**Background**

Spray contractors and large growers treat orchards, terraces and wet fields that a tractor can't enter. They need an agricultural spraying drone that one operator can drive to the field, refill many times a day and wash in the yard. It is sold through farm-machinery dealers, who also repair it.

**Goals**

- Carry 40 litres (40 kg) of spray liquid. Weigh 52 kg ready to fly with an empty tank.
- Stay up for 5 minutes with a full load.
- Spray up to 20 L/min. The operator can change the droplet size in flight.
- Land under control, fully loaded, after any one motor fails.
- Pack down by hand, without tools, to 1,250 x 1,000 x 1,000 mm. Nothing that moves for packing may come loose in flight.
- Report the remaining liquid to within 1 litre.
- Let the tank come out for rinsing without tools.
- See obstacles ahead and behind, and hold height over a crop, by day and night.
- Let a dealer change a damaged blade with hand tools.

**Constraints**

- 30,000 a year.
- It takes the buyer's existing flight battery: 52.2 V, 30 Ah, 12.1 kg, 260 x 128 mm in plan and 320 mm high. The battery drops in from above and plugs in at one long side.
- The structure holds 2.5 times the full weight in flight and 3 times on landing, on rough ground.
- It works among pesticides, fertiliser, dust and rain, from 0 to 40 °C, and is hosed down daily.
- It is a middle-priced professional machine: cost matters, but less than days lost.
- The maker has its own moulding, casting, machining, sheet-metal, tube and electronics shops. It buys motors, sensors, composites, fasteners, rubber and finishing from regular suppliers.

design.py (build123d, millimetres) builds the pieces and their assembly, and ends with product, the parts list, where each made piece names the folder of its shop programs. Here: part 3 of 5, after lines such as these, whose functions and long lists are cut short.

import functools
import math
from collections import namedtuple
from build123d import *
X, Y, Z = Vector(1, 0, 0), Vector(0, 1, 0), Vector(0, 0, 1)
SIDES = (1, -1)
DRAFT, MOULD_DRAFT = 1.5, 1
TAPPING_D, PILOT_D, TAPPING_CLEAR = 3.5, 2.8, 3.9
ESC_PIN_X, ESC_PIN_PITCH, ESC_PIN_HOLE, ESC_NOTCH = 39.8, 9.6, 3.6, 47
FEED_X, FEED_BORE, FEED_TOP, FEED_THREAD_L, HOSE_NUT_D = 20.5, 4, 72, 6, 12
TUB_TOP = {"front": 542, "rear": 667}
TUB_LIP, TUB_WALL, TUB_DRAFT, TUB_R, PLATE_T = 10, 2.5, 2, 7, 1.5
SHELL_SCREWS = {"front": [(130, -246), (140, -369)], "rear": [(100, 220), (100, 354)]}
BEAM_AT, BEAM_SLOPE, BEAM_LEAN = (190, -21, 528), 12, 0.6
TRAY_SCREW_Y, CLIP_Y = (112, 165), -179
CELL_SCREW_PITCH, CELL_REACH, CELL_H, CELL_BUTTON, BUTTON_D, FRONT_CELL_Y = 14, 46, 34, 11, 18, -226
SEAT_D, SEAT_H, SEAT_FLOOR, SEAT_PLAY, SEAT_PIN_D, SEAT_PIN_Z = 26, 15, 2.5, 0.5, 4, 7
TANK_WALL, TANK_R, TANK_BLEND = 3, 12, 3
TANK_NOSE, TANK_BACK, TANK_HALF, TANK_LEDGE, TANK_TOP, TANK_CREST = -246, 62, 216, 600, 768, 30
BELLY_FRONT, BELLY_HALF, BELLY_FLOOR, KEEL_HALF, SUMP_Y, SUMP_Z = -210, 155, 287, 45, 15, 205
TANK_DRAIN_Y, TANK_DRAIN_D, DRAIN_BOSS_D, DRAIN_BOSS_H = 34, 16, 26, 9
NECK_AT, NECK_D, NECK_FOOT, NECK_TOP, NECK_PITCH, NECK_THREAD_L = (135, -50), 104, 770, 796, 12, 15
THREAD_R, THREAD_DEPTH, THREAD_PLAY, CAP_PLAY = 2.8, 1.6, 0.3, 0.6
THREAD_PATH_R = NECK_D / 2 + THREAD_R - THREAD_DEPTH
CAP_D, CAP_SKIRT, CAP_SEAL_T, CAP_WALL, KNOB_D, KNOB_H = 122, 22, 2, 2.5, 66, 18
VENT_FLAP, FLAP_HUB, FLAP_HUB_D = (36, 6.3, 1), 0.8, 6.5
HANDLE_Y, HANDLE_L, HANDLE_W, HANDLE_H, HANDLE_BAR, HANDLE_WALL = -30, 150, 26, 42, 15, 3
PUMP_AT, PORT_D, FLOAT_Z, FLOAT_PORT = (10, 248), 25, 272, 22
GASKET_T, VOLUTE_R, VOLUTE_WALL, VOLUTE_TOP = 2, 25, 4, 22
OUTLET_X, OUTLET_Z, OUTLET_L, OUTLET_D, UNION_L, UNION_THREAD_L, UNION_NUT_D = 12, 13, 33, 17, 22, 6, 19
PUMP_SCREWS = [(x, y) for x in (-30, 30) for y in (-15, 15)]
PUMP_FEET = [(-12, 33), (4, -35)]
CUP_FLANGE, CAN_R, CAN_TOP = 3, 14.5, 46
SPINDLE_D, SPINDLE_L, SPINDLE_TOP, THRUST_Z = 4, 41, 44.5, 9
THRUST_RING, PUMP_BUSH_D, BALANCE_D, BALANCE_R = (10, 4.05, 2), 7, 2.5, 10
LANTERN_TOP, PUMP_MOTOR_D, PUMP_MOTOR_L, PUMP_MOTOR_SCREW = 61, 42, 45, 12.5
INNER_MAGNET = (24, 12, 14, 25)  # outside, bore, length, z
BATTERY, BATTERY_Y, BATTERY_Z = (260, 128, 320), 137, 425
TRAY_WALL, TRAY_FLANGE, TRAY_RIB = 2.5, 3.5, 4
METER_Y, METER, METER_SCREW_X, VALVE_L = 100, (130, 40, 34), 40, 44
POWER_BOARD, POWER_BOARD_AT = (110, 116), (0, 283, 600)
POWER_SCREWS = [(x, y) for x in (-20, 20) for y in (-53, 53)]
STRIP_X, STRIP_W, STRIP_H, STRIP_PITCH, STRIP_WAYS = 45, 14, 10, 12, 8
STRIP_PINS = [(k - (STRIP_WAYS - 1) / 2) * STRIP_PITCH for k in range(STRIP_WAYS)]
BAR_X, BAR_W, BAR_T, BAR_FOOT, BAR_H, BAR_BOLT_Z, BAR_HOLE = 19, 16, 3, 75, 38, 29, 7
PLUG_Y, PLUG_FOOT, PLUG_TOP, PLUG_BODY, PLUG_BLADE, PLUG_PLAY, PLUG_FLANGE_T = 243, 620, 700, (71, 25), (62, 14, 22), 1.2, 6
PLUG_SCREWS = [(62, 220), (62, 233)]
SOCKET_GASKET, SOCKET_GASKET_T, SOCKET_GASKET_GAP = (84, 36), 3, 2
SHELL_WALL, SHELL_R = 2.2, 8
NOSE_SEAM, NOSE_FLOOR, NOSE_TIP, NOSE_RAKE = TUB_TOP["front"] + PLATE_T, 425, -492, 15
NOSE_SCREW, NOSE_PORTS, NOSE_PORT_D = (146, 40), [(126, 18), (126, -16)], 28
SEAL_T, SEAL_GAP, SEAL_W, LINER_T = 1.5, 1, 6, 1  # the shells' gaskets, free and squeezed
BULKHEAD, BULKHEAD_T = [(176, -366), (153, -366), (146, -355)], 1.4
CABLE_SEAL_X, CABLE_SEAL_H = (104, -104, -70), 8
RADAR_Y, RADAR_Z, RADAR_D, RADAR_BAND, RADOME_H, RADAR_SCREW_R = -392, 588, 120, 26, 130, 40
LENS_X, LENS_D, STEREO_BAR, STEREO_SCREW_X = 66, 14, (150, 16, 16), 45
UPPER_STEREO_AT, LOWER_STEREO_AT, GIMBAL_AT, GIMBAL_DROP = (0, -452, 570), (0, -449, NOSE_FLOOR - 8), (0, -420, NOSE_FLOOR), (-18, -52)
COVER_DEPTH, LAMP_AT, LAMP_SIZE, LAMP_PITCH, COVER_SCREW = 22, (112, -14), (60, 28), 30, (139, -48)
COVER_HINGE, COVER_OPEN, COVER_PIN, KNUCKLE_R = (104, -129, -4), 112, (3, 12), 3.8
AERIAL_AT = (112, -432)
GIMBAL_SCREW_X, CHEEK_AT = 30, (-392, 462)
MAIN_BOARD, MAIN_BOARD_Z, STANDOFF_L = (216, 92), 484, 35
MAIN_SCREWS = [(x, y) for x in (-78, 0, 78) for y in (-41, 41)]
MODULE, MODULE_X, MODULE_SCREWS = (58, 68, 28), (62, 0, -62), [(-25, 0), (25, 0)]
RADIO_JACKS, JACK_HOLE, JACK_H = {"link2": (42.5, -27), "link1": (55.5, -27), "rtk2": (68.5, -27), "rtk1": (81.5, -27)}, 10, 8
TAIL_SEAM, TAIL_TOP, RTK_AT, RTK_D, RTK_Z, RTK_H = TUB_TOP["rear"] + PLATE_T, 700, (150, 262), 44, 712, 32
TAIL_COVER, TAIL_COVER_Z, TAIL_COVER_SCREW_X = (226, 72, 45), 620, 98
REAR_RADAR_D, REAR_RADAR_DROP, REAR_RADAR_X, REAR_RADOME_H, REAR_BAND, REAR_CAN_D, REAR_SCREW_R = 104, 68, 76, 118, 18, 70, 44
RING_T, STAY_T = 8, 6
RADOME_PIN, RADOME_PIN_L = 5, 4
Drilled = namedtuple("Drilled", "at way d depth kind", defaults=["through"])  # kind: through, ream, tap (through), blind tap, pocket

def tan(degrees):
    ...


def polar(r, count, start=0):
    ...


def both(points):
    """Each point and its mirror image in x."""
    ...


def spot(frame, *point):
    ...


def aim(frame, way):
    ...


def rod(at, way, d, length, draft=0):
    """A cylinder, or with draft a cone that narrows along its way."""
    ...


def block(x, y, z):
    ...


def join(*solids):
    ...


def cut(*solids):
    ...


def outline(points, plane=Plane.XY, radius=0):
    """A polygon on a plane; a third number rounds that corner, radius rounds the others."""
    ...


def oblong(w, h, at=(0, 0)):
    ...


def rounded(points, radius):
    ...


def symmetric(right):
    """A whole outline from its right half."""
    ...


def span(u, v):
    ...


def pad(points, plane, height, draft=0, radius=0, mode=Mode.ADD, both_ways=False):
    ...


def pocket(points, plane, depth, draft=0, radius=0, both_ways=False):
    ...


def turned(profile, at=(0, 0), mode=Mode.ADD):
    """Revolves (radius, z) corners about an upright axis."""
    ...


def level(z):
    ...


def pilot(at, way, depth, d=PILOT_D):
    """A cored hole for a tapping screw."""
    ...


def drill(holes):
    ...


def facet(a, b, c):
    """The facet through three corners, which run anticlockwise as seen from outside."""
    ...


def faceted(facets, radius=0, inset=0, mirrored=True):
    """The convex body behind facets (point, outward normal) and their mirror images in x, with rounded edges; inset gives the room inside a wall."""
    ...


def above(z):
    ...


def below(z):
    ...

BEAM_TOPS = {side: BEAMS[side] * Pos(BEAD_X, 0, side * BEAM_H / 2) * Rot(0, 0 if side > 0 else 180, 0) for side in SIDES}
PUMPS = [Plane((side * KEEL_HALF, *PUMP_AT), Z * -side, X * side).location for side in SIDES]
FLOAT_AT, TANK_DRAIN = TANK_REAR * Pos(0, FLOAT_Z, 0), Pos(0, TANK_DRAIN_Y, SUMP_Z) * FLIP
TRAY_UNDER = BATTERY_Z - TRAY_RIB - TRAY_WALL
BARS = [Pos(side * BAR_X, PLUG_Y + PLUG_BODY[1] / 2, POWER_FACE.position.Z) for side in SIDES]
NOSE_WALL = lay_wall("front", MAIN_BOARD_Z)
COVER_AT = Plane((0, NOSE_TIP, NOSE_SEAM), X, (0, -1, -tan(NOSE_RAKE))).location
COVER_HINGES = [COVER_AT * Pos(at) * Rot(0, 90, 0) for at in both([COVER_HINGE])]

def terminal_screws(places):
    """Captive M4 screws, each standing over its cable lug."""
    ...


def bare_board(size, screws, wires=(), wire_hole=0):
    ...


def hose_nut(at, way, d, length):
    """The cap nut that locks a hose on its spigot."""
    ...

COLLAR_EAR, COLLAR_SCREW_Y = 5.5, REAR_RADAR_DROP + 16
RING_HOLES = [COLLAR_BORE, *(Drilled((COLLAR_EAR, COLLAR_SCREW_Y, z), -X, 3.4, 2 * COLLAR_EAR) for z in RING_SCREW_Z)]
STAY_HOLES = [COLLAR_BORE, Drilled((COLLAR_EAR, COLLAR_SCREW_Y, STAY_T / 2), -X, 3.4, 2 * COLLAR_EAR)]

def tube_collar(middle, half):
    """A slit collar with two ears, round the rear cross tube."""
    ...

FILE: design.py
@functools.cache
def radar_ring_moulding():
    middle = (0, 0, -RING_T / 2)
    with BuildPart() as ring:
        join(*(rod(middle, way, REAR_RADAR_D + 2, RING_T / 2, 2) for way in (Z, -Z)))
        pad([(-24, 44), (24, 44), (10, REAR_RADAR_DROP - 4), (-10, REAR_RADAR_DROP - 4)], level(-RING_T / 2), RING_T / 2, 2, both_ways=True)
        cut(*(rod(middle, way, REAR_CAN_D + 0.6, RING_T / 2, -2) for way in (Z, -Z)))
        turned([(REAR_CAN_D / 2 + 3.2, -RING_T), (REAR_RADAR_D / 2 - 2, -RING_T), (REAR_RADAR_D / 2 - 2.2, -3), (REAR_CAN_D / 2 + 3.4, -3)], mode=Mode.SUBTRACT)
        pocket([(-19, 46), (19, 46), (9, REAR_RADAR_DROP - 7), (-9, REAR_RADAR_DROP - 7)], level(-RING_T), RING_T - 3, 2)
        tube_collar(-RING_T / 2, 12)
        for side in SIDES:
            pad([(side * (COLLAR_EAR - 1), COLLAR_SCREW_Y + 4), (side * (COLLAR_EAR - 1), REAR_RADAR_DROP + 11), (side * 11.5, REAR_RADAR_DROP + 6)], level(-RING_T / 2), 1, 3, both_ways=True)
        cut(*(rod((x, y, -3), Z, 4.5, 3) for x, y in polar(REAR_SCREW_R, 3, 30)))
    return ring.part


def make_radar_ring():
    with BuildPart() as ring:
        add(radar_ring_moulding())
        drill(RING_HOLES)
    return ring.part


@functools.cache
def radar_stay_moulding():
    with BuildPart() as stay:
        pad([(-9, -10, 8), (9, -10, 8), (11, REAR_RADAR_DROP - 4), (-11, REAR_RADAR_DROP - 4)], level(STAY_T / 2), STAY_T / 2, 2, both_ways=True)
        pocket([(-6, -7), (6, -7), (7.5, REAR_RADAR_DROP - 17), (-7.5, REAR_RADAR_DROP - 17)], level(STAY_T), -STAY_T / 2 + 0.2, 2, radius=4)
        tube_collar(STAY_T / 2, 7)
        cut(rod((0, 0, 0), Z, RADOME_PIN + 0.4, STAY_T, MOULD_DRAFT))
    return stay.part


def make_radar_stay():
    with BuildPart() as stay:
        add(radar_stay_moulding())
        drill(STAY_HOLES)
    return stay.part


def radome(d, taper, height, pin=False):
    with BuildPart() as dome:
        r, top = d / 2, d / 2 - taper
        turned([(r, 0), (top, height - 2, 8), (0, height), (0, height - 2), (top - 2, height - 4, 6), (r - 2, 0)])
        if pin:
            join(rod((0, 0, height - 1), Z, RADOME_PIN, RADOME_PIN_L + 1, MOULD_DRAFT))
    return dome.part


def make_front_radome():
    return radome(RADAR_D - 1, 3.5, RADOME_H)


def make_rear_radome():
    """The pin on its end rests in the stay."""
    return radome(REAR_RADAR_D - 2, 2, REAR_RADOME_H, pin=True)


def make_front_radar():
    """Base with its drive, and the antenna panel that turns under the radome."""
    r = RADAR_D / 2
    with BuildPart() as radar:
        turned([(0, 0), (r + 0.5, 0), (r, RADAR_BAND), (r - 2.6, RADAR_BAND), (r - 2.75, RADAR_BAND + 5), (16, RADAR_BAND + 5), (16, RADAR_BAND + 16), (0, RADAR_BAND + 16)])
        pad(oblong(96, 20), level(RADAR_BAND + 16), 100, radius=4)
        cut(*(rod((x, y, 0), Z, 4, 10) for x, y in polar(RADAR_SCREW_R, 3, 30)))
    return radar.part


RADAR_PLUG, RADAR_PLUG_L = Plane((0, 18, -66), (0, 2, 1), (0.5, 0.4, -0.8)).location, 25


def make_rear_radar():
    """Its drive, a beaded band, the antenna panel, and a flanged plug on a short tail."""
    r, can = REAR_RADAR_D / 2, REAR_CAN_D / 2
    beads = [p for z in (9, 12, 15) for p in ((r, z), (r + 1, z), (r + 1, z + 1.8), (r, z + 1.8))]
    with BuildPart() as radar:
        turned([(0, -40), (can - 1, -40, 2), (can, 0), (r, 0), *beads, (r, REAR_BAND), (r - 3.1, REAR_BAND), (r - 3.2, REAR_BAND + 5), (0, REAR_BAND + 5)])
        pad(oblong(82, 18), level(REAR_BAND + 5), 100, radius=4)
        pad(oblong(26, 20, (0, 18)), level(-40), -9, radius=4)
        join(rod((0, 18, -49), -Z, 8, 17), *(rod((side * 9, 18, -49), -Z, 5, 2) for side in SIDES))
        for start, size in ((-2, (40, 20)), (1, (36, 17)), (9, (24, 14)), (17, (12, 10))):
            pad(oblong(*size), Plane(RADAR_PLUG).offset(start), 3 if start < 0 else 8, radius=3)
        cut(*(rod((x, y, 0), Z, 4, 10) for x, y in polar(REAR_SCREW_R, 3, 30)))
    return radar.part


# ---------------------------------------------------------------- tank and pumps

TANK_CORNER, TANK_SHOULDER = (82, TANK_NOSE), (TANK_HALF - 3, -125)
CHIN_Z = TUB_TOP["front"] + CELL_H + SEAT_FLOOR
RECESS_Y, RECESS_Z, RECESS_RISE, TANK_PARTING = -138, 737, 0.07, TANK_CREST - 5
HANDLE_AT = Plane((0, HANDLE_Y, RECESS_Z + RECESS_RISE * (HANDLE_Y - RECESS_Y)), X, (0, -RECESS_RISE, 1)).location


def upright(a, b):
    """The upright facet from a to b in plan, facing right."""
    return (*a, 0), (b[1] - a[1], a[0] - b[0], 0)


def round_thread(r, turns):
    """The filler's round thread, with z from the top of the neck."""
    path = Edge.make_helix(NECK_PITCH, NECK_PITCH * turns, THREAD_PATH_R, (0, 0, -NECK_THREAD_L))
    return Solid.sweep(Face(Wire.make_circle(r, Plane(path @ 0, X, path % 0))), path, is_frenet=True)


@functools.cache
def tank_body(inset):
    """A faceted crown that overhangs the beams, on a belly that hangs between them and falls to a keel. The pumps lie beside the keel, so that they lift out with it."""
    lean, (neck_x, neck_y), neck = -tan(MOULD_DRAFT), NECK_AT, NECK_D / 2 - inset
    crown = [((0, TANK_NOSE, 0), -Y), ((0, TANK_BACK, 0), Y), ((0, 0, TANK_LEDGE), -Z), upright(TANK_CORNER, TANK_SHOULDER), upright(TANK_SHOULDER, (TANK_HALF, TANK_CREST)),
             upright((TANK_HALF, TANK_CREST), (188, TANK_BACK)), ((196, 0, TANK_LEDGE), (1, lean, -1)),
             ((0, TANK_NOSE, 703), (0, -0.37, 1)), ((0, TANK_CREST, TANK_TOP), (0, -0.15, 1)), ((0, TANK_CREST, TANK_TOP), (0, 0.4, 1)),
             facet((*TANK_CORNER, 682), (*TANK_SHOULDER, 712), (175, -100, 750)), facet((*TANK_SHOULDER, 708), (TANK_HALF, TANK_CREST, 728), (180, TANK_CREST, TANK_TOP))]
    belly = [((0, BELLY_FRONT, 0), -Y), ((0, TANK_BACK, 0), Y), ((0, 0, TANK_LEDGE + 50), Z), ((BELLY_HALF, TANK_CREST, 0), (1, lean, 0)), upright((100, BELLY_FRONT), (BELLY_HALF, -165)),
             upright((BELLY_HALF, TANK_CREST), (135, TANK_BACK)), ((0, SUMP_Y, SUMP_Z), (0, -0.45, -1)), ((0, 0, SUMP_Z), -Z)]
    niches = [[((side * KEEL_HALF, 0, 0), X * -side), ((side * KEEL_HALF, 0, BELLY_FLOOR), (-side * 0.05, 0, 1))] for side in SIDES]
    chin = [((0, TANK_NOSE, 0), -Y), ((0, -170, 0), Y), ((0, 0, CHIN_Z), -Z), ((0, 0, TANK_LEDGE + 40), Z), ((56, TANK_NOSE, 0), (1, -0.5, 0))]
    plinth = [((neck_x, neck_y, NECK_FOOT), (0, lean, 1)), ((0, 0, 700), -Z), ((0, TANK_CREST + 8, NECK_FOOT), (0, 1, 0.3)), ((190, TANK_CREST, NECK_FOOT), (1, 1, 0.2)),
              *(((neck_x + 60 * u, neck_y + 60 * v, NECK_FOOT), (u, v + lean, 0.22)) for u, v in polar(1, 12, 180)[:7])]
    recess = [((0, RECESS_Y, RECESS_Z), (0, RECESS_RISE, -1)), ((0, RECESS_Y, RECESS_Z), (0, -0.02, -1)), ((0, -190, 0), -Y), ((0, 120, 0), Y), ((0, 0, 820), Z), ((38, 0, RECESS_Z), (1, 0, -0.5))]
    groove = [((0, TANK_NOSE + 8, 0), Y), ((0, TANK_NOSE - 40, 0), -Y), ((17, TANK_NOSE + 8, 0), (1, 0.7, 0)), ((0, TANK_NOSE + 8, 625), (0, 0.7, -1)), ((0, 0, 760), Z)]
    with BuildPart() as sharp:
        join(*map(faceted, (crown, belly, chin)))
        cut(*map(faceted, (recess, groove)), *(faceted(niche, mirrored=False) for niche in niches))
    kernel = sharp.solid().offset_3d([], TANK_BLEND, kind=Kind.INTERSECTION).offset_3d([], -TANK_BLEND - TANK_R, kind=Kind.ARC)
    with BuildPart() as tank:
        add(kernel.offset_3d([], TANK_R - inset, kind=Kind.ARC))
        join(faceted(plinth, 6, inset, mirrored=False))
        fillet(tank.edges(Select.NEW), TANK_BLEND + inset)
        turned([(0, NECK_FOOT - 20), (neck, NECK_FOOT - 20), (neck, NECK_TOP + 60), (0, NECK_TOP + 60)], NECK_AT)
        fillet(tank.edges(Select.NEW), 2.5 + inset)
        cut(Pos(*NECK_AT, NECK_TOP) * Rot(0, 0, 90) * round_thread(THREAD_R + inset, 1.9))
        with Locations((neck_x, neck_y + THREAD_PATH_R, NECK_TOP - NECK_THREAD_L)):
            Sphere(THREAD_R + inset + 0.15, rotation=(0, 0, 90), mode=Mode.SUBTRACT)
    return tank.part


TANK_HOLES = [*(Drilled(pump.position, aim(pump, -Z), PORT_D, TANK_WALL + 1) for pump in PUMPS),
              *(Drilled(spot(pump, x, y, 0), aim(pump, -Z), 7, TANK_WALL + 1) for pump in PUMPS for x, y in PUMP_FEET),
              Drilled(FLOAT_AT.position, -Y, FLOAT_PORT, TANK_WALL + 1), Drilled(TANK_DRAIN.position, Z, TANK_DRAIN_D - 2, TANK_WALL + 1)]


def make_tank():
    with BuildPart() as tank:
        add(tank_body(0))
        cut(tank_body(TANK_WALL))
        cut(above(NECK_TOP))
        drill(TANK_HOLES)
    return tank.part


SEAT_HOLES = [Drilled((-SEAT_D / 2, 0, SEAT_PIN_Z), X, SEAT_PIN_D + 0.1, SEAT_D)]


@functools.cache
def seat_moulding():
    top, r, bore = CELL_BUTTON + SEAT_FLOOR, SEAT_D / 2, BUTTON_D / 2 + SEAT_PLAY
    rim = top - SEAT_H
    with BuildPart() as seat:
        turned([(0, top), (r - 0.3, top), (r, rim), (bore + 1.7, rim), (bore + 0.2, rim + 2.5), (bore, CELL_BUTTON), (0, CELL_BUTTON)])
    return seat.part


def make_tank_seat():
    """A cup over each load button, welded to the tank in a fixture; z from the button's ball. A pin through each side seat holds the tank down."""
    with BuildPart() as seat:
        add(seat_moulding())
        drill(SEAT_HOLES)
    return seat.part


def make_tank_handle():
    """An arch of H section, welded into the recess of the crown."""
    foot, grip = HANDLE_L / 2, HANDLE_H - HANDLE_BAR
    arch = outline(symmetric([(foot - 16, HANDLE_H, 14), (foot, 0), (foot - 24, 0), (foot - 28, grip, 6)]), Plane.YZ)
    with BuildPart() as handle:
        extrude(arch, HANDLE_W / 2, both=True, taper=MOULD_DRAFT)
        recess = offset(arch, -HANDLE_WALL, mode=Mode.PRIVATE)
        for side in SIDES:
            extrude(Pos(side * HANDLE_W / 2, 0, 0) * recess, side * (HANDLE_WALL - HANDLE_W) / 2, taper=MOULD_DRAFT, mode=Mode.SUBTRACT)
    return handle.part


def make_tank_pin():
    """z from the middle of the seat; its balls spring out behind the far wall."""
    r, wall = SEAT_PIN_D / 2, SEAT_D / 2
    with BuildPart() as pin:
        turned([(0, -wall - 4), (r - 0.6, -wall - 4), (r, -wall - 2.5), (r + 0.45, -wall - 0.6), (r, -wall + 0.3), (r, wall - 0.1), (5, wall - 0.1), (3.5, wall + 5), (6, wall + 8, 0.5), (0, wall + 9)])
    return pin.part


def make_drain_plug():
    with BuildPart() as plug:
        join(rod((0, 0, 0), -Z, TANK_DRAIN_D, DRAIN_BOSS_H - 1), rod((0, 0, 0), Z, DRAIN_BOSS_D - 2, 3))
        pad(oblong(DRAIN_BOSS_D - 3, 4), level(3), 9, 3)
    return plug.part


# Studs in place of a full thread, each moulded through a window in the top
CAP_STUDS = [Rot(0, 0, 90 + angle) * Pos(THREAD_PATH_R, 0, NECK_PITCH * angle / 360 + THREAD_PLAY - NECK_THREAD_L - CAP_SEAL_T) for angle in range(15, 360, 60)]


def stud_windows():
    with BuildPart(mode=Mode.PRIVATE) as window:
        pad(span((-THREAD_R, 0), (-THREAD_R, THREAD_R)), Plane.XY, CAP_SKIRT, -MOULD_DRAFT)
    return [stud * window.part for stud in CAP_STUDS]


def make_tank_cap():
    """A screw cap with four grips on its rim; z from the top of its seal."""
    r, bore, hub = CAP_D / 2, NECK_D / 2 + CAP_PLAY, FLAP_HUB_D
    with BuildPart() as cap:
        turned([(TAPPING_CLEAR / 2, -FLAP_HUB), (hub / 2, -FLAP_HUB), (hub / 2, 0), (bore, 0), (bore + 0.32, -CAP_SKIRT), (r, -CAP_SKIRT), (r - 0.1, CAP_WALL - CAP_SKIRT),
                (bore + CAP_WALL + 1.5, CAP_WALL - CAP_SKIRT), (bore + CAP_WALL + 1, CAP_WALL, 2), (TAPPING_CLEAR / 2, CAP_WALL)])
        cut(*stud_windows())
        with Locations(CAP_STUDS):
            Sphere(THREAD_R - THREAD_PLAY)
        cut(*(rod((x, y, 0), Z, 3, CAP_WALL) for x, y in polar(14, 3)))
        for angle in (0, 90, 180, 270):
            for y in (-9, 0, 9):
                pad(span((bore + 2, r + 3), (y - 1.5, y + 1.5)), level(-CAP_SKIRT).rotated((0, 0, angle)), CAP_SKIRT + 8, MOULD_DRAFT)
            pad(span((KNOB_D / 2 + 3, bore + 3), (-1.2, 1.2)), level(1).rotated((0, 0, angle)), 6, MOULD_DRAFT)
    return cap.part


def make_vent_knob():
    """A fluted hood over the cap's air holes, screwed on from inside."""
    def flutes(r):
        return [p for a, b in zip(polar(r + 1.5, 8), polar(r - 3, 8, 22.5)) for p in (a, b)]

    with BuildPart() as knob:
        pad(flutes(KNOB_D / 2), level(CAP_WALL + 1), KNOB_H - 1, 3)
        pocket(flutes(KNOB_D / 2 - CAP_WALL), level(CAP_WALL + 1), KNOB_H - 3.2, 3)
        join(rod((0, 0, CAP_WALL), Z, 8, KNOB_H - 1, -MOULD_DRAFT))
        cut(pilot((0, 0, CAP_WALL), Z, KNOB_H - 2))
    return knob.part


def flat_ring(outside, bore, thickness):
    with BuildPart() as ring:
        turned(span((bore / 2, outside / 2), (0, thickness)))
    return ring.part


# Outside, bore and free thickness
CAP_SEAL, PUMP_GASKET = (NECK_D + 2 * CAP_PLAY + 0.6, NECK_D - 12, 2.5), (46, 29, 3)


def make_cap_seal():
    return flat_ring(*CAP_SEAL)


def make_pump_gasket():
    return flat_ring(*PUMP_GASKET)


def make_vent_flap():
    """Lets air in through the cap's holes, and shuts them against a splash."""
    return flat_ring(*VENT_FLAP)


def make_strainer():
    with BuildPart() as strainer:
        turned([(0, -36), (PORT_D / 2 - 0.2, -36), (PORT_D / 2 - 0.2, 0), (14, 0), (14, GASKET_T), (11.3, GASKET_T), (11.3, -35), (0, -35)])
        cut(*(block((-15, 15), (-7, 7), (z, z + 2)) for z in range(-32, -6, 4)))
    return strainer.part


OUTLET_HOLES = [Drilled((OUTLET_X, OUTLET_L, OUTLET_Z), -Y, 12, UNION_THREAD_L + 2.7, "blind tap")]


@functools.cache
def volute_moulding():
    r, floor, seat = VOLUTE_R + VOLUTE_WALL, GASKET_T + 3, THRUST_Z - THRUST_RING[2]
    with BuildPart() as housing:
        turned([(0, GASKET_T), (r - 0.3, GASKET_T), (r, OUTLET_Z), (r - 0.2, VOLUTE_TOP), (0, VOLUTE_TOP)])
        for x, y in PUMP_SCREWS:
            join(rod((x, y, OUTLET_Z), Z, 10.5, VOLUTE_TOP - OUTLET_Z, DRAFT), rod((x, y, OUTLET_Z), -Z, 10.5, 3, DRAFT))
        join(*(rod((x, y, OUTLET_Z), -Z, 13.8, OUTLET_Z - 1, MOULD_DRAFT) for x, y in PUMP_FEET))
        join(rod((OUTLET_X, 10, OUTLET_Z), Y, OUTLET_D, OUTLET_L - 10))
        turned([(0, 0), (8, 0), (8, floor), (VOLUTE_R - 0.3, floor), (VOLUTE_R, VOLUTE_TOP - 1.5), (VOLUTE_R + 2.6, VOLUTE_TOP - 1.5), (VOLUTE_R + 2.6, VOLUTE_TOP), (0, VOLUTE_TOP)], mode=Mode.SUBTRACT)
        pad(oblong(18, 2.2), level(GASKET_T), floor - GASKET_T)
        join(rod((0, 0, GASKET_T), Z, 8, floor - GASKET_T), rod((0, 0, floor), Z, 8, seat - floor, MOULD_DRAFT))
        cut(rod((0, 0, seat), -Z, SPINDLE_D + 0.1, seat - SPINDLE_TOP + SPINDLE_L + 0.2, 0.6))
        cut(rod((OUTLET_X, OUTLET_L, OUTLET_Z), -Y, 9.8, OUTLET_L - 10, 0.6), *(pilot((x, y, VOLUTE_TOP), -Z, 11) for x, y in PUMP_SCREWS),
            *(rod((x, y, 1), Z, 6, OUTLET_Z, MOULD_DRAFT) for x, y in PUMP_FEET))
    return housing.part


def make_pump_housing():
    """Takes the liquid in at its middle, straight from the tank, and throws it out through an off-centre spout. A bridge in the inlet carries the spindle and the thrust ring."""
    with BuildPart() as housing:
        add(volute_moulding())
        drill(OUTLET_HOLES)
    return housing.part


def make_hose_union():
    with BuildPart() as union:
        join(rod((0, 0, -UNION_THREAD_L), Z, 12, UNION_L), rod((0, 0, 0), Z, OUTLET_D, 5))
        hose_nut((0, 0, 8), Z, UNION_NUT_D, UNION_L - 8)
        cut(rod((0, 0, -UNION_THREAD_L), Z, 7.8, 2 * UNION_L))
    return union.part


def make_pump_foot_screw():
    """A tall thumb screw: the pump comes off by hand, and with it the strainer."""
    with BuildPart() as screw:
        turned([(0, -20), (2.5, -20), (2.5, 0), (4.5, 0), (4.5, 3), (3, 5), (3, 26), (0, 26)])
        pad(polar(8, 12), level(26), 6)
    return screw.part


def pump_flange(z):
    pad(oblong(70, 41), level(z), CUP_FLANGE, 2, radius=5)
    join(rod((0, 0, z), Z, 2 * (VOLUTE_R + VOLUTE_WALL), CUP_FLANGE, 2))
    cut(*(rod((x, y, z), Z, TAPPING_CLEAR, CUP_FLANGE) for x, y in PUMP_SCREWS))


def make_pump_cup():
    """The closed wall between the two magnets; it holds the far end of the impeller's spindle."""
    with BuildPart() as cup:
        pump_flange(VOLUTE_TOP)
        turned([(0, VOLUTE_TOP + 1), (CAN_R + 0.3, VOLUTE_TOP + 1), (CAN_R, CAN_TOP, 1.5), (0, CAN_TOP)])
        turned(span((VOLUTE_R - 2, VOLUTE_R - 0.1), (VOLUTE_TOP - 2.5, VOLUTE_TOP)))
        turned([(0, VOLUTE_TOP), (CAN_R - 1.3, VOLUTE_TOP), (CAN_R - 1.6, CAN_TOP - 1.6), (4.2, CAN_TOP - 1.6), (4, CAN_TOP - 6.5), (SPINDLE_D / 2 + 0.02, CAN_TOP - 6.5), (SPINDLE_D / 2 + 0.02, SPINDLE_TOP), (0, SPINDLE_TOP)], mode=Mode.SUBTRACT)
    return cup.part


IMPELLER_FOOT, IMPELLER_TOP = THRUST_Z + 2, sum(INNER_MAGNET[2:])
IMPELLER_HOLES = [Drilled((0, 0, IMPELLER_TOP), -Z, PUMP_BUSH_D - 0.05, IMPELLER_TOP - IMPELLER_FOOT, "ream")]


@functools.cache
def impeller_moulding():
    _, bore, _, z = INNER_MAGNET
    with BuildPart() as impeller:
        turned([(3.3, IMPELLER_FOOT), (5.4, IMPELLER_FOOT), (5.8, 16.5), (22, 16.5), (22, 18.5), (7, 18.5), (6.8, z), (bore / 2, z), (bore / 2 - 0.13, IMPELLER_TOP), (3, IMPELLER_TOP)])
        for angle in range(0, 360, 60):
            pad([(7, 0), (20.5, -6), (21, -4.2), (7.5, 1.9)], level(16.5).rotated((0, 0, angle)), -10.5, MOULD_DRAFT)
        cut(*(rod((x, y, 16.5), Z, BALANCE_D, 2) for x, y in polar(BALANCE_R, 6, 30)))
    return impeller.part


def make_impeller():
    """Six swept vanes under a disc, on a hub that carries the inner magnet and a carbon bush. Holes in the disc relieve its thrust."""
    with BuildPart() as impeller:
        add(impeller_moulding())
        drill(IMPELLER_HOLES)
    return impeller.part


def make_inner_magnet():
    return flat_ring(*INNER_MAGNET[:3])


def make_pump_lantern():
    with BuildPart() as lantern:
        foot = VOLUTE_TOP + CUP_FLANGE
        pump_flange(foot)
        turned([(0, foot), (25.5, foot), (24.5, LANTERN_TOP, 2), (0, LANTERN_TOP)])
        cut(rod((0, 0, foot), Z, 46, LANTERN_TOP - 3 - foot, DRAFT), rod((0, 0, LANTERN_TOP - 3), Z, 12, 3), *(rod((side * PUMP_MOTOR_SCREW, 0, LANTERN_TOP - 3), Z, 3.4, 3) for side in SIDES))
    return lantern.part


def make_pump_motor():
    with BuildPart() as motor:
        turned([(3.03, LANTERN_TOP), (PUMP_MOTOR_D / 2, LANTERN_TOP), (PUMP_MOTOR_D / 2, LANTERN_TOP + PUMP_MOTOR_L, 4), (0, LANTERN_TOP + PUMP_MOTOR_L), (0, LANTERN_TOP + 36), (3.03, LANTERN_TOP + 36)])
        cut(*(rod((side * PUMP_MOTOR_SCREW, 0, LANTERN_TOP), Z, 3, 7) for side in SIDES))
    return motor.part

def make_pump_shaft():
    with BuildPart() as shaft:
        join(rod((0, 0, CAN_TOP + 1.5), Z, 6, LANTERN_TOP + 34.4 - CAN_TOP))
        cut(block((2.5, 4), (-4, 4), (CAN_TOP, CAN_TOP + 10)))
    return shaft.part


def make_outer_magnet():
    with BuildPart() as bell:
        turned([(CAN_R + 1.2, 26.5), (21, 26.5), (21, CAN_TOP + 4), (7, CAN_TOP + 4), (7, CAN_TOP + 10), (0, CAN_TOP + 10), (0, CAN_TOP + 1.5), (CAN_R + 1.2, CAN_TOP + 1.5)])
        cut(rod((0, 0, CAN_TOP), Z, 6.04, 12) - block((2.52, 4), (-4, 4), (CAN_TOP, CAN_TOP + 12)))
    return bell.part


def make_float_switch():
    """Pushed into its seal from outside, with a sunk M8 socket; it trips while the pumps' inlets are still covered."""
    with BuildPart() as switch:
        turned([(0, -42), (7, -42, 2), (7, -14), (3, -14), (3, -9), (7.3, -9), (7.3, 2), (11, 2), (11, 4), (0, 4)])
    return switch.part


METER_INLET, BARB_L = (48, METER[1] / 2, -METER[2] / 2 - 2), 12
NIPPLE_D, NIPPLE_L = 12, 8


def make_flow_meter():
    """Two channels, each from a hose nut behind to a port in the end; z from its top."""
    length, width, height = METER
    with BuildPart() as meter:
        pad(oblong(length, width), Plane.XY, -height, radius=3)
        for side, (x, y, z) in zip(SIDES, both([METER_INLET])):
            hose_nut((x, y, z), Y, UNION_NUT_D, BARB_L)
            cut(rod((x, -4, z), Y, 7.8, width), rod((x, 0, z), X * side, 7, 20), rod((side * METER_SCREW_X, 0, 0), -Z, 4, 9))
            cut(rod((side * length / 2, 0, z), X * -side, NIPPLE_D, NIPPLE_L + 3))
    return meter.part


VALVE_OUT = 26


def make_solenoid_valve():
    """Screwed into the flow meter over a face seal; one outlet for the front atomizer and one for the rear."""
    with BuildPart() as valve:
        pad(span((0, VALVE_L), (-14, 14)), level(-13), 26, radius=3)
        join(rod((VALVE_L / 2, -14, 0), -Y, 25, 17), rod((0, 0, 0), -X, NIPPLE_D, NIPPLE_L))
        hose_nut((VALVE_L / 2, VALVE_OUT - BARB_L, 0), Y, HOSE_NUT_D + 2, BARB_L)
        hose_nut((VALVE_L, 0, 0), X, HOSE_NUT_D + 2, BARB_L)
        cut(rod((-NIPPLE_L, 0, 0), X, 7, NIPPLE_L + VALVE_L - 5), rod((0, 0, 0), X, 5, VALVE_L + BARB_L), rod((VALVE_L / 2, 0, 0), Y, 5, VALVE_OUT))
    return valve.part


# ---------------------------------------------------------------- battery bay

@functools.cache
def tray_body(inset):
    lean, (width, depth, _) = -tan(0.7), BATTERY
    room = TRAY_WALL + 0.5
    return faceted([((width / 2 + room, 0, BATTERY_Z), (1, 0, lean)), *(((0, BATTERY_Y + side * (depth / 2 + room), BATTERY_Z), (0, side, lean)) for side in SIDES),
                    ((0, 0, TRAY_UNDER), -Z), ((0, 0, 700), Z)], 6, inset)


def tray_roof(height):
    """All that lies under that height above the beams' tops."""
    return faceted([(spot(BEAM_TOPS[1], 0, 0, height), (0, -tan(BEAM_SLOPE), 1))])


def make_battery_tray():
    """A ribbed basket that hangs on both beams."""
    with BuildPart() as tray:
        first, last = (spot(BEAM_TOPS[1], 0, y, 0).Y for y in TRAY_SCREW_Y)
        pad(span((-BEAM_AT[0] + 1.5, BEAM_AT[0] - 1.5), (first - 7, last + 8)), level(BATTERY_Z), 250, radius=3)
        cut(tray_roof(0.06))
        add(tray_body(0))
        cut(tray_body(TRAY_WALL))
        add(tray_roof(TRAY_FLANGE), mode=Mode.INTERSECT)
        for x in (-100, -60, -20, 20, 60, 100):
            pad(oblong(2, BATTERY[1] + 3, (x, BATTERY_Y)), level(TRAY_UNDER + TRAY_WALL - 0.1), TRAY_RIB + 0.1, 2)
        for x in (-80, 0, 80):
            pocket(oblong(26, 50, (x, BATTERY_Y + 20)), level(TRAY_UNDER), TRAY_WALL, radius=5)
        cut(*(rod((side * METER_SCREW_X, METER_Y, TRAY_UNDER), Z, 4.5, TRAY_WALL) for side in SIDES),
            *(rod(spot(BEAM_TOPS[side], 0, y, TRAY_FLANGE / 2) - Z * 5, Z, 6.4, 10) for side in SIDES for y in TRAY_SCREW_Y))
    return tray.part


BATTERY_TOP, BATTERY_NOSE = BATTERY_Z + BATTERY[2], PLUG_Y + 19


def make_battery():
    """Finned pack with a handle, and a plug that overhangs toward the tail. Tapered ribs centre it in the tray, which takes its sway before the plug can."""
    width, depth, height = BATTERY
    with BuildPart() as battery:
        pad(oblong(width, depth, (0, BATTERY_Y)), level(BATTERY_Z), height, radius=12)
        chamfer(battery.faces().sort_by(Axis.Z)[-1].edges(), 6)
        pad(span((-48, 48), (BATTERY_Y, BATTERY_NOSE)), level(PLUG_TOP + 2), BATTERY_TOP - PLUG_TOP - 2, radius=6)
        length, thickness, reach = (size + 2 * PLUG_PLAY for size in PLUG_BLADE)
        pocket(oblong(length, thickness, (0, PLUG_Y)), level(PLUG_TOP), reach)
        pocket(oblong(length + 5, thickness + 5, (0, PLUG_Y)), level(PLUG_TOP + 2), 5, 30)
        guides = [*both([(width / 2 - 16.5, BATTERY_Y + side * depth / 2) for side in SIDES]), *both([(width / 2, BATTERY_Y + side * 40) for side in SIDES])]
        join(*(block((x - 3.5, x + 3.5), (y - 3.5, y + 3.5), (BATTERY_Z + 5, BATTERY_Z + 155)) & tray_body(TRAY_WALL + 0.3) for x, y in guides))
        pad([(-75, BATTERY_TOP), (-60, BATTERY_TOP + 24, 10), (60, BATTERY_TOP + 24, 10), (75, BATTERY_TOP), (58, BATTERY_TOP), (50, BATTERY_TOP + 15, 4), (-50, BATTERY_TOP + 15, 4), (-58, BATTERY_TOP)],
            Plane.XZ.offset(-BATTERY_Y), 13, both_ways=True)
        cut(*(block((x - 4, x + 4), (BATTERY_Y + side * (depth / 2 - 3), BATTERY_Y + side * depth), (BATTERY_Z + 25, PLUG_TOP - 10)) for side in SIDES for x in range(-105, 106, 15)))
        join(rod((95, BATTERY_Y, BATTERY_TOP), Z, 16, 1.5))
    return battery.part


SOCKET_TERMINALS = [spot(bar, 0, 0, BAR_BOLT_Z) for bar in BARS]
SOCKET_GASKET_Z = (TAIL_SEAM, TAIL_TOP - SHELL_WALL - SOCKET_GASKET_GAP)


def make_battery_socket():
    """Its flange is screwed through the plate to the frame, and its terminals to the busbars. The battery stands on its tray, clear of the shoulder."""
    (x, first), (length, width), (plate, hood) = PLUG_SCREWS[0], SOCKET_GASKET, SOCKET_GASKET_Z
    flange = [(x + 6, first - 6), (x + 6, PLUG_Y), (length / 2 + 3, PLUG_Y + width / 2 + 3)]
    with BuildPart() as socket:
        pad(symmetric(flange), level(plate), PLUG_FLANGE_T, radius=3)
        pocket(oblong(length + 1, width + 1, (0, PLUG_Y)), level(plate), SOCKET_GASKET_GAP, radius=3)
        pad(oblong(*PLUG_BODY, (0, PLUG_Y)), level(PLUG_FOOT), PLUG_TOP - PLUG_FOOT, radius=3)
        pad(oblong(length, width, (0, PLUG_Y)), level(hood), -2.5, radius=3)
        pad(oblong(*PLUG_BLADE[:2], (0, PLUG_Y)), level(PLUG_TOP), PLUG_BLADE[2], DRAFT)
        chamfer(socket.faces().sort_by(Axis.Z)[-1].edges(), 3)
        cut(*(rod((u, v, plate), Z, 4.5, PLUG_FLANGE_T) for u, v in both(PLUG_SCREWS)), *(rod(at, -Y, 6, 12) for at in SOCKET_TERMINALS))
    return socket.part


def flat_frame(outside, inside, thickness):
    """A gasket, at its free thickness."""
    with BuildPart() as gasket:
        pad(outside, Plane.XY, thickness)
        pocket(inside, Plane.XY, thickness)
    return gasket.part


SOCKET_GASKET_LINES = [rounded(oblong(*size), 3) for size in (SOCKET_GASKET, PLUG_BODY)]


def make_socket_gasket():
    return flat_frame(*SOCKET_GASKET_LINES, SOCKET_GASKET_T)


def make_busbar():
    """Its foot is soldered along the power board, and its upright bolted to the socket."""
    with BuildPart() as bar:
        pad([(0, 0, 2 * BAR_T), (BAR_FOOT, 0), (BAR_FOOT, BAR_T), (BAR_T, BAR_T, BAR_T), (BAR_T, BAR_H), (0, BAR_H)], Plane.YZ, BAR_W / 2, both_ways=True)
        cut(rod((0, 0, BAR_BOLT_Z), Y, BAR_HOLE, BAR_T))
    return bar.part


def make_terminal_strip():
    with BuildPart() as strip:
        pad(oblong(STRIP_W, STRIP_WAYS * STRIP_PITCH + 2), Plane.XY, STRIP_H + 5)
        for y in STRIP_PINS:
            pocket(oblong(STRIP_W, STRIP_PITCH - 2, (0, y)), level(STRIP_H), 5)
        terminal_screws((0, y, STRIP_H) for y in STRIP_PINS)
    return strip.part


CATCH_SCREW_Y, CATCH_FOOT, CATCH_BARB = BATTERY_NOSE + 14, 5.5, 2
CATCH_HOLES = [Drilled((x, CATCH_SCREW_Y, TAIL_TOP + CATCH_FOOT), -Z, TAPPING_CLEAR, CATCH_FOOT) for x in (-6, 6)]


@functools.cache
def battery_latch_moulding():
    face, hook = BATTERY_NOSE, BATTERY_TOP + 0.8
    with BuildPart() as latch:
        pad([(face, TAIL_TOP), (face + 21, TAIL_TOP), (face + 21, TAIL_TOP + CATCH_FOOT), (face + 3, TAIL_TOP + CATCH_FOOT), (face + 2.6, hook + 4), (face + 7, hook + 13), (face + 4.5, hook + 14), (face - CATCH_BARB, hook + 1.5), (face - CATCH_BARB, hook), (face, hook)],
            Plane.YZ, 12, 0.6, both_ways=True)
    return latch.part


def make_battery_latch():
    with BuildPart() as latch:
        add(battery_latch_moulding())
        drill(CATCH_HOLES)
    return latch.part


def make_power_board():
    return bare_board(POWER_BOARD, POWER_SCREWS, both([(STRIP_X, y) for y in STRIP_PINS]), ESC_PIN_HOLE)


# ---------------------------------------------------------------- nose and tail

NOSE_EDGE = ((160, NOSE_TIP, NOSE_SEAM), (196, -215, NOSE_SEAM))
NOSE_FLANK = facet(NOSE_EDGE[1], NOSE_EDGE[0], (144, -460, NOSE_FLOOR))
BROW_FRONT, STEREO_EAR_Y = -466, 22


def lay_cheek(side):
    """On the lower shell's flank: x fore and aft, z outward."""
    point, normal = Vector(NOSE_FLANK[0]), NOSE_FLANK[1].normalized()
    x = point.X - ((CHEEK_AT[0] - point.Y) * normal.Y + (CHEEK_AT[1] - point.Z) * normal.Z) / normal.X
    out = Vector(side * normal.X, normal.Y, normal.Z)
    return Plane((side * x, *CHEEK_AT), Z.cross(out), out).location


CHEEKS = [lay_cheek(side) for side in SIDES]


def screw_wells(places, seam, body):
    """Sunk bosses whose floors stand on a frame plate."""
    join(*(rod((x, y, seam), Z, 12, 90, -MOULD_DRAFT) & body for x, y in places))
    for x, y in places:
        cut(rod((x, y, seam + 2.5), Z, 8.6, 90, -MOULD_DRAFT), rod((x, y, seam), Z, 4.5, 3))


@functools.cache
def hood_body(inset):
    crest = (159, -209, 608)
    with BuildPart() as hood:
        join(faceted([((0, NOSE_TIP, NOSE_SEAM), (0, -1, 0.03)), (crest, (0, -0.185, 1)), facet(*NOSE_EDGE, crest), (crest, (0, 1, 0.45)), ((0, 0, NOSE_SEAM - 30), -Z)], SHELL_R, inset),
             faceted([((0, BROW_FRONT, 570), (0, -1, 0.05)), ((0, BROW_FRONT, 583), (0, -0.03, 1)), ((84, BROW_FRONT, 570), (1, 0.1, 0.35)), ((0, -330, 0), Y), ((0, 0, NOSE_SEAM - 10), -Z)], 5, inset))
        turned([(0, NOSE_SEAM), (RADAR_D / 2 + 11 - inset, NOSE_SEAM), (RADAR_D / 2 + 3 - inset, RADAR_Z - inset), (0, RADAR_Z - inset)], (0, RADAR_Y))
    return hood.part


CABLE_SEALS = [Pos(x, BULKHEAD[-1][1], NOSE_SEAM + SEAL_T) for x in CABLE_SEAL_X]
CABLE_SEAL_FACE = symmetric([(6, 0), (4.5, CABLE_SEAL_H, 2)])


def make_cable_seal():
    with BuildPart() as seal:
        pad(CABLE_SEAL_FACE, Plane.XZ, SEAL_W / 2, both_ways=True)
        cut(rod((0, -SEAL_W, CABLE_SEAL_H / 2), Y, 3.4, 2 * SEAL_W))
    return seal.part


def hood_gasket_line(inset):
    """Along the rim of the lower shell, and across the plate under the hood's bulkhead."""
    (x, y, _), shift = NOSE_EDGE[0], SEAL_W / 2 - inset
    flank, *bends = BULKHEAD
    return symmetric([(x - inset, y + inset, 7 - inset / 2), (flank[0] - inset, flank[1] + shift, 2), *((u + shift / 2, v + shift, 2) for u, v in bends)])


def opening_line(offset):
    """The edge of the opening behind the front cover, or a line that far outside it."""
    return symmetric([(123 + offset, -8 + offset, 6 + offset), (124 + offset, -34, 20 + offset), (116 + offset, -100 - offset, 8 + offset)])


HOOD_GASKET_LINES, FRONT_GASKET_LINES = [hood_gasket_line(inset) for inset in (0, SEAL_W)], [opening_line(offset) for offset in (SEAL_W, 0)]
REAR_GASKET_LINES = [rounded(oblong(TAIL_COVER[0] - 2 * inset, TAIL_COVER[1] - 2 * inset), SHELL_R - inset) for inset in (-1, SEAL_W - 1)]
LAMP_LEADS, LAMP_LEAD_HOLE = both([(LAMP_AT[0] - 15, LAMP_AT[1] - 2)]), 8


def make_hood_gasket():
    return flat_frame(*HOOD_GASKET_LINES, SEAL_T)


def make_front_cover_gasket():
    return flat_frame(*FRONT_GASKET_LINES, SEAL_T)


def make_rear_cover_gasket():
    return flat_frame(*REAR_GASKET_LINES, SEAL_T)


def make_cover_liner():
    """The flat that meets the gasket, bonded to the cover's ribs and to the backs of the lamps."""
    with BuildPart() as liner:
        pad(opening_line(SEAL_W), Plane.XY, LINER_T)
        cut(*(rod((x, y, 0), Z, LAMP_LEAD_HOLE, LINER_T) for x, y in LAMP_LEADS))
    return liner.part


def make_nose_hood():
    """The upper shell, with the radar's plinth and a brow for the stereo pair, notched round the tank. A bulkhead keeps spills out of the nose; two tabs locate it in the lower shell."""
    rim = NOSE_SEAM + SEAL_GAP
    _, stereo_y, stereo_z = UPPER_STEREO_AT
    with BuildPart() as hood:
        add(hood_body(0))
        join(*(rod((side * LENS_X, BROW_FRONT + 3, stereo_z), -Y, 23, 10, 5) for side in SIDES))
        cut(hood_body(SHELL_WALL))
        cut(below(rim), *(rod((side * LENS_X, BROW_FRONT + 4, stereo_z), -Y, LENS_D + 0.3, 12, -MOULD_DRAFT) for side in SIDES))
        fore, aft = ([(x + side * BULKHEAD_T / 4, y + side * BULKHEAD_T / 2) for x, y in BULKHEAD] for side in (-1, 1))
        walls = [pad(symmetric([*reversed(fore), *aft]), level(rim), 50, -0.6, mode=Mode.PRIVATE),
                 *(pad(oblong(14, 1.6, (side * LENS_X, NOSE_TIP + SEAL_W + 1.2)), level(NOSE_SEAM - 14), 30, -0.6, mode=Mode.PRIVATE) for side in SIDES)]
        join(*(wall & hood_body(SHELL_WALL / 2) for wall in walls))
        for seal in CABLE_SEALS:
            pocket(CABLE_SEAL_FACE, Plane(seal.position - Z * (SEAL_T - SEAL_GAP), X, -Y), SEAL_W / 2, both_ways=True)
        notch = [(TANK_CORNER[0] + 2, TANK_NOSE - 4), (TANK_SHOULDER[0] + 6, TANK_SHOULDER[1])]
        pocket(symmetric(notch), level(NOSE_SEAM), 100)
        screw_wells(both(SHELL_SCREWS["front"]), NOSE_SEAM, hood_body(SHELL_WALL / 2))
        for side in SIDES:
            foot = (side * STEREO_SCREW_X, stereo_y + STEREO_EAR_Y, stereo_z - 5)
            join(rod(foot, Z, 7, 30, -MOULD_DRAFT) & hood_body(SHELL_WALL / 2))
            cut(pilot(foot, Z, 20))
        cut(rod((0, RADAR_Y, RADAR_Z), -Z, 44, 3), *(rod((x, y + RADAR_Y, RADAR_Z), -Z, 4.5, 3) for x, y in polar(RADAR_SCREW_R, 3, 30)))
    return hood.part


@functools.cache
def chin_body(inset):
    return faceted([(COVER_AT.position, aim(COVER_AT, Z)), NOSE_FLANK, (NOSE_WALL.position, aim(NOSE_WALL, -Z)), ((0, 0, NOSE_FLOOR), -Z), ((0, 0, NOSE_SEAM + 30), Z)], 5, inset)


CHIN_BOSSES = both([(STEREO_SCREW_X, LOWER_STEREO_AT[1] + STEREO_EAR_Y), (GIMBAL_SCREW_X, GIMBAL_AT[1])])
CHIN_TILT = TUB_DRAFT + 1
CHIN_DRAIN = Vector(0, -395, NOSE_FLOOR)
CHIN_HOLES = [Drilled(CHIN_DRAIN - Z * 8, Z, 8, 11), *(Drilled((x, y, NOSE_FLOOR), Z, PILOT_D, 12) for x, y in CHIN_BOSSES),
              *(Drilled(spot(NOSE_WALL, x, y, 0), aim(NOSE_WALL, Z), d, SHELL_WALL + 0.5) for places, d in ((MAIN_SCREWS, 3.4), (both([NOSE_SCREW]), 4.5), (both(NOSE_PORTS), NOSE_PORT_D)) for x, y in places),
              *(Drilled(spot(COVER_AT, x, y, 0), aim(COVER_AT, -Z), 6, SHELL_WALL + 0.5) for x, y in both([COVER_SCREW])),
              *(Drilled(spot(COVER_AT, x, y, 0), aim(COVER_AT, -Z), 3, 0.5, "pocket") for x, y in both([(148, -12 - 5 * k) for k in range(3)])),
              *(Drilled(spot(cheek, x, 0, 0), aim(cheek, -Z), 3.2, SHELL_WALL + 0.5) for cheek in CHEEKS for x in (-8, 8)),
              *(Drilled(pin.position + X * side * 3, X * -side, COVER_PIN[0], 6) for side, pin in zip(SIDES, COVER_HINGES))]
COVER_FOOT = -138
COVER_HOLES = [Drilled(Vector(at) + X * side * 6.5, X * -side, COVER_PIN[0] + 0.3, 13) for side, at in zip(SIDES, both([COVER_HINGE]))]


@functools.cache
def chin_moulding():
    with BuildPart() as chin:
        add(chin_body(0))
        cut(chin_body(SHELL_WALL))
        cut(above(NOSE_SEAM), block((-159, 159), (-380, -350), (NOSE_SEAM - 10, NOSE_SEAM)))
        pocket(opening_line(0), Plane(COVER_AT), -SHELL_WALL - 0.2)
        join(*(rod((x, y, NOSE_FLOOR + 1), Z, 7, 9.5, 4) for x, y in CHIN_BOSSES))
        cut(*(rod((x, y, NOSE_FLOOR), Z, 6.4, 3) for x, y in both([AERIAL_AT])))
        for pin in COVER_HINGES:
            at, rim = pin.position, spot(pin * Rot(0, 0, COVER_OPEN), COVER_HINGE[2], COVER_FOOT - COVER_HINGE[1], 0)
            for foot, reach in ((at.Z - 3.4, 3.2), (rim.Z, 12)):  # a lug, and the stop of the open cover
                join(faceted([((0, 0, NOSE_FLOOR + 1.2), Z), ((0, 0, foot), -Z), (at - Y * 3.2, (0, -1, -0.08)), (at + Y * reach, (0, 1, -0.08)),
                              *((at + X * side * 2.6, (side, 0, -0.02)) for side in SIDES)], mirrored=False))
        for _, y, _ in (LOWER_STEREO_AT, GIMBAL_AT):
            pocket(oblong(18, 9, (0, y + 2)), level(NOSE_FLOOR), 3, radius=2)
    return chin.part


def make_nose_shell():
    """The lower shell: it holds the distribution board, and frames the opening behind the front cover."""
    with BuildPart() as chin:
        add(chin_moulding())
        drill(CHIN_HOLES)
    return chin.part


@functools.cache
def cheek_body(inset):
    return faceted([((22, 0, 0), (1, 0, 0.08)), *(((0, up * 22, 0), (0, up, 0.1)) for up in SIDES), ((0, 0, 40), Z), ((0, 0, -20), -Z)], SHELL_R, inset)


def make_nose_cheek():
    with BuildPart() as cheek:
        add(cheek_body(0))
        cut(cheek_body(2), below(0))
        for x in (-8, 8):
            join(rod((x, 0, 0), Z, 5.8, 39, -0.55))
            cut(pilot((x, 0, 0), Z, 20, 2.3))
    return cheek.part


@functools.cache
def cover_body(inset):
    return faceted([((0, 0, COVER_DEPTH), Z), ((0, 13, 0), (0, 1, 0.3)), ((0, -36, COVER_DEPTH), (0, -0.1, 1)), ((0, COVER_FOOT, 0), (0, -1, 0.3)), ((160, 0, 0), (1, -0.13, 0.3)),
                    ((150, 13, 0), (1, 1, 0.5)), ((128, COVER_FOOT, 0), (1, -0.7, 0.4)), ((0, 0, -20), -Z)], 6, inset)


@functools.cache
def cover_moulding():
    with BuildPart() as cover:
        add(cover_body(0))
        cut(cover_body(SHELL_WALL), below(0))
        pocket([(-96, -145), (-62, -108, 8), (62, -108, 8), (96, -145)], Plane.XY, COVER_DEPTH)
        for at in both([LAMP_AT]):
            pocket(oblong(LAMP_SIZE[0] - 3.8, LAMP_SIZE[1] - 3.8, at), level(COVER_DEPTH), -4, radius=12)
        screw_wells(both([COVER_SCREW]), 0.8, cover_body(SHELL_WALL / 2))
        liner = level(SEAL_GAP + LINER_T)
        with BuildPart(mode=Mode.PRIVATE) as ribs:
            pad(opening_line(SEAL_W / 2 + 0.6), liner, COVER_DEPTH, -0.6)
            pocket(opening_line(SEAL_W / 2 - 0.6), liner, COVER_DEPTH, 0.6)
            for at in both([LAMP_AT]):
                pocket(oblong(*LAMP_SIZE, at), liner, COVER_DEPTH, MOULD_DRAFT)
        join(*(rib & cover_body(SHELL_WALL / 2) for rib in ribs.solids()))
        for x, y, z in both([COVER_HINGE]):
            round_end = rod((x - 8, y, z), X, 2 * KNUCKLE_R + 0.2, 16) + above(z)
            for side in SIDES:
                knuckle = pad(oblong(2.2, 2 * KNUCKLE_R - 0.2, (x + side * 4.4, y)), level(z - 5), 25, -0.6, mode=Mode.PRIVATE)
                add(knuckle & round_end & cover_body(SHELL_WALL / 2))
    return cover.part


def make_front_cover():
    """Carries the lamps; it is cut away below for the cameras, and swings down once its two bolts are out."""
    with BuildPart() as cover:
        add(cover_moulding())
        drill(COVER_HOLES)
    return cover.part


def make_lamp():
    with BuildPart() as lamp:
        pad(oblong(*LAMP_SIZE), Plane.XY, 1.5, radius=13.9)
        pad(oblong(LAMP_SIZE[0] - 4, LAMP_SIZE[1] - 4), Plane.XY, SEAL_GAP + LINER_T - COVER_DEPTH, radius=11.9)
        cut(*(rod((side * LAMP_PITCH / 2, 0, -1), Z, 19, 3) for side in SIDES))
    return lamp.part


def make_lamp_lens():
    with BuildPart() as lens:
        turned([(0, -1), (9.5, -1), (9.5, 3, 2.5), (0, 4)])
    return lens.part


def make_stereo_camera():
    length, depth, height = STEREO_BAR
    with BuildPart() as camera:
        pad(oblong(length, height), Plane.XZ, depth / 2, radius=7, both_ways=True)
        for side in SIDES:
            join(rod((side * LENS_X, 0, 0), -Y, LENS_D, depth / 2 + 11))
            cut(rod((side * LENS_X, -depth / 2 - 11, 0), Y, LENS_D - 3, 1.5, 40))
            pad(oblong(10, 24, (side * STEREO_SCREW_X, STEREO_EAR_Y - 7)), level(-height / 2), 3, radius=3)
            cut(rod((side * STEREO_SCREW_X, STEREO_EAR_Y, -height / 2), Z, TAPPING_CLEAR, 3))
    return camera.part


def make_gimbal_fork():
    """The tilt motor sits in one arm and the hollow pivot in the other."""
    y, z = GIMBAL_DROP
    with BuildPart() as fork:
        pad(oblong(2 * GIMBAL_SCREW_X + 12, 20), Plane.XY, -3, radius=4)
        for side in SIDES:
            pad([(-9, -2), (9, -2), (y + 9, z), (y - 9, z)], Plane.YZ.offset(side * 21), 3, both_ways=True)
            join(rod((side * 18, y, z), X * side, 28 if side < 0 else 20, 7))
        cut(rod((-23, y, z), X, 8.06, 46), *(rod((side * GIMBAL_SCREW_X, 0, 0), -Z, TAPPING_CLEAR, 3) for side in SIDES))
    return fork.part


def make_pilot_camera():
    with BuildPart() as camera:
        pad(oblong(32, 32), Plane.YZ, 17.9, radius=10, both_ways=True)
        join(rod((-22.9, 0, 0), X, 8, 45.8), rod((0, -15, 0), -Y, 23, 9, 5))
        cut(rod((0, -24, 0), Y, 17, 2, 40))
    return camera.part


def make_aerial():
    with BuildPart() as aerial:
        turned([(0, -48), (3.5, -48, 2), (5, 0), (3, 0), (3, 8), (0, 8)])
    return aerial.part


MODULE_HOLES = [(x + u, v) for x in MODULE_X for u, v in MODULE_SCREWS]


def make_distribution_board():
    return bare_board(MAIN_BOARD, MAIN_SCREWS + MODULE_HOLES, RADIO_JACKS.values(), JACK_HOLE)


def make_module():
    """A finned case on two feet, which plugs onto the back of the distribution board."""
    width, height, depth = MODULE
    with BuildPart() as module:
        pad(oblong(width, height), level(-4), 4 - depth, radius=4)
        pad(oblong(41, 5), Plane.XY, -4)
        join(*(rod((x, y, 0), -Z, 6.5, 4) for x, y in MODULE_SCREWS))
        cut(*(block((x - 1.5, x + 1.5), (-height, height), (-depth, 5 - depth)) for x in range(-21, 22, 6)), *(rod((x, y, 0), -Z, 3, 9) for x, y in MODULE_SCREWS))
    return module.part


def make_radio_module():
    """Its four SMA jacks reach through holes in the board, so that no radio signal runs on it."""
    with BuildPart() as radio:
        add(make_module())
        join(*(rod((x - MODULE_X[0], y, -4), Z, 6.35, JACK_H + 4) for x, y in RADIO_JACKS.values()))
    return radio.part
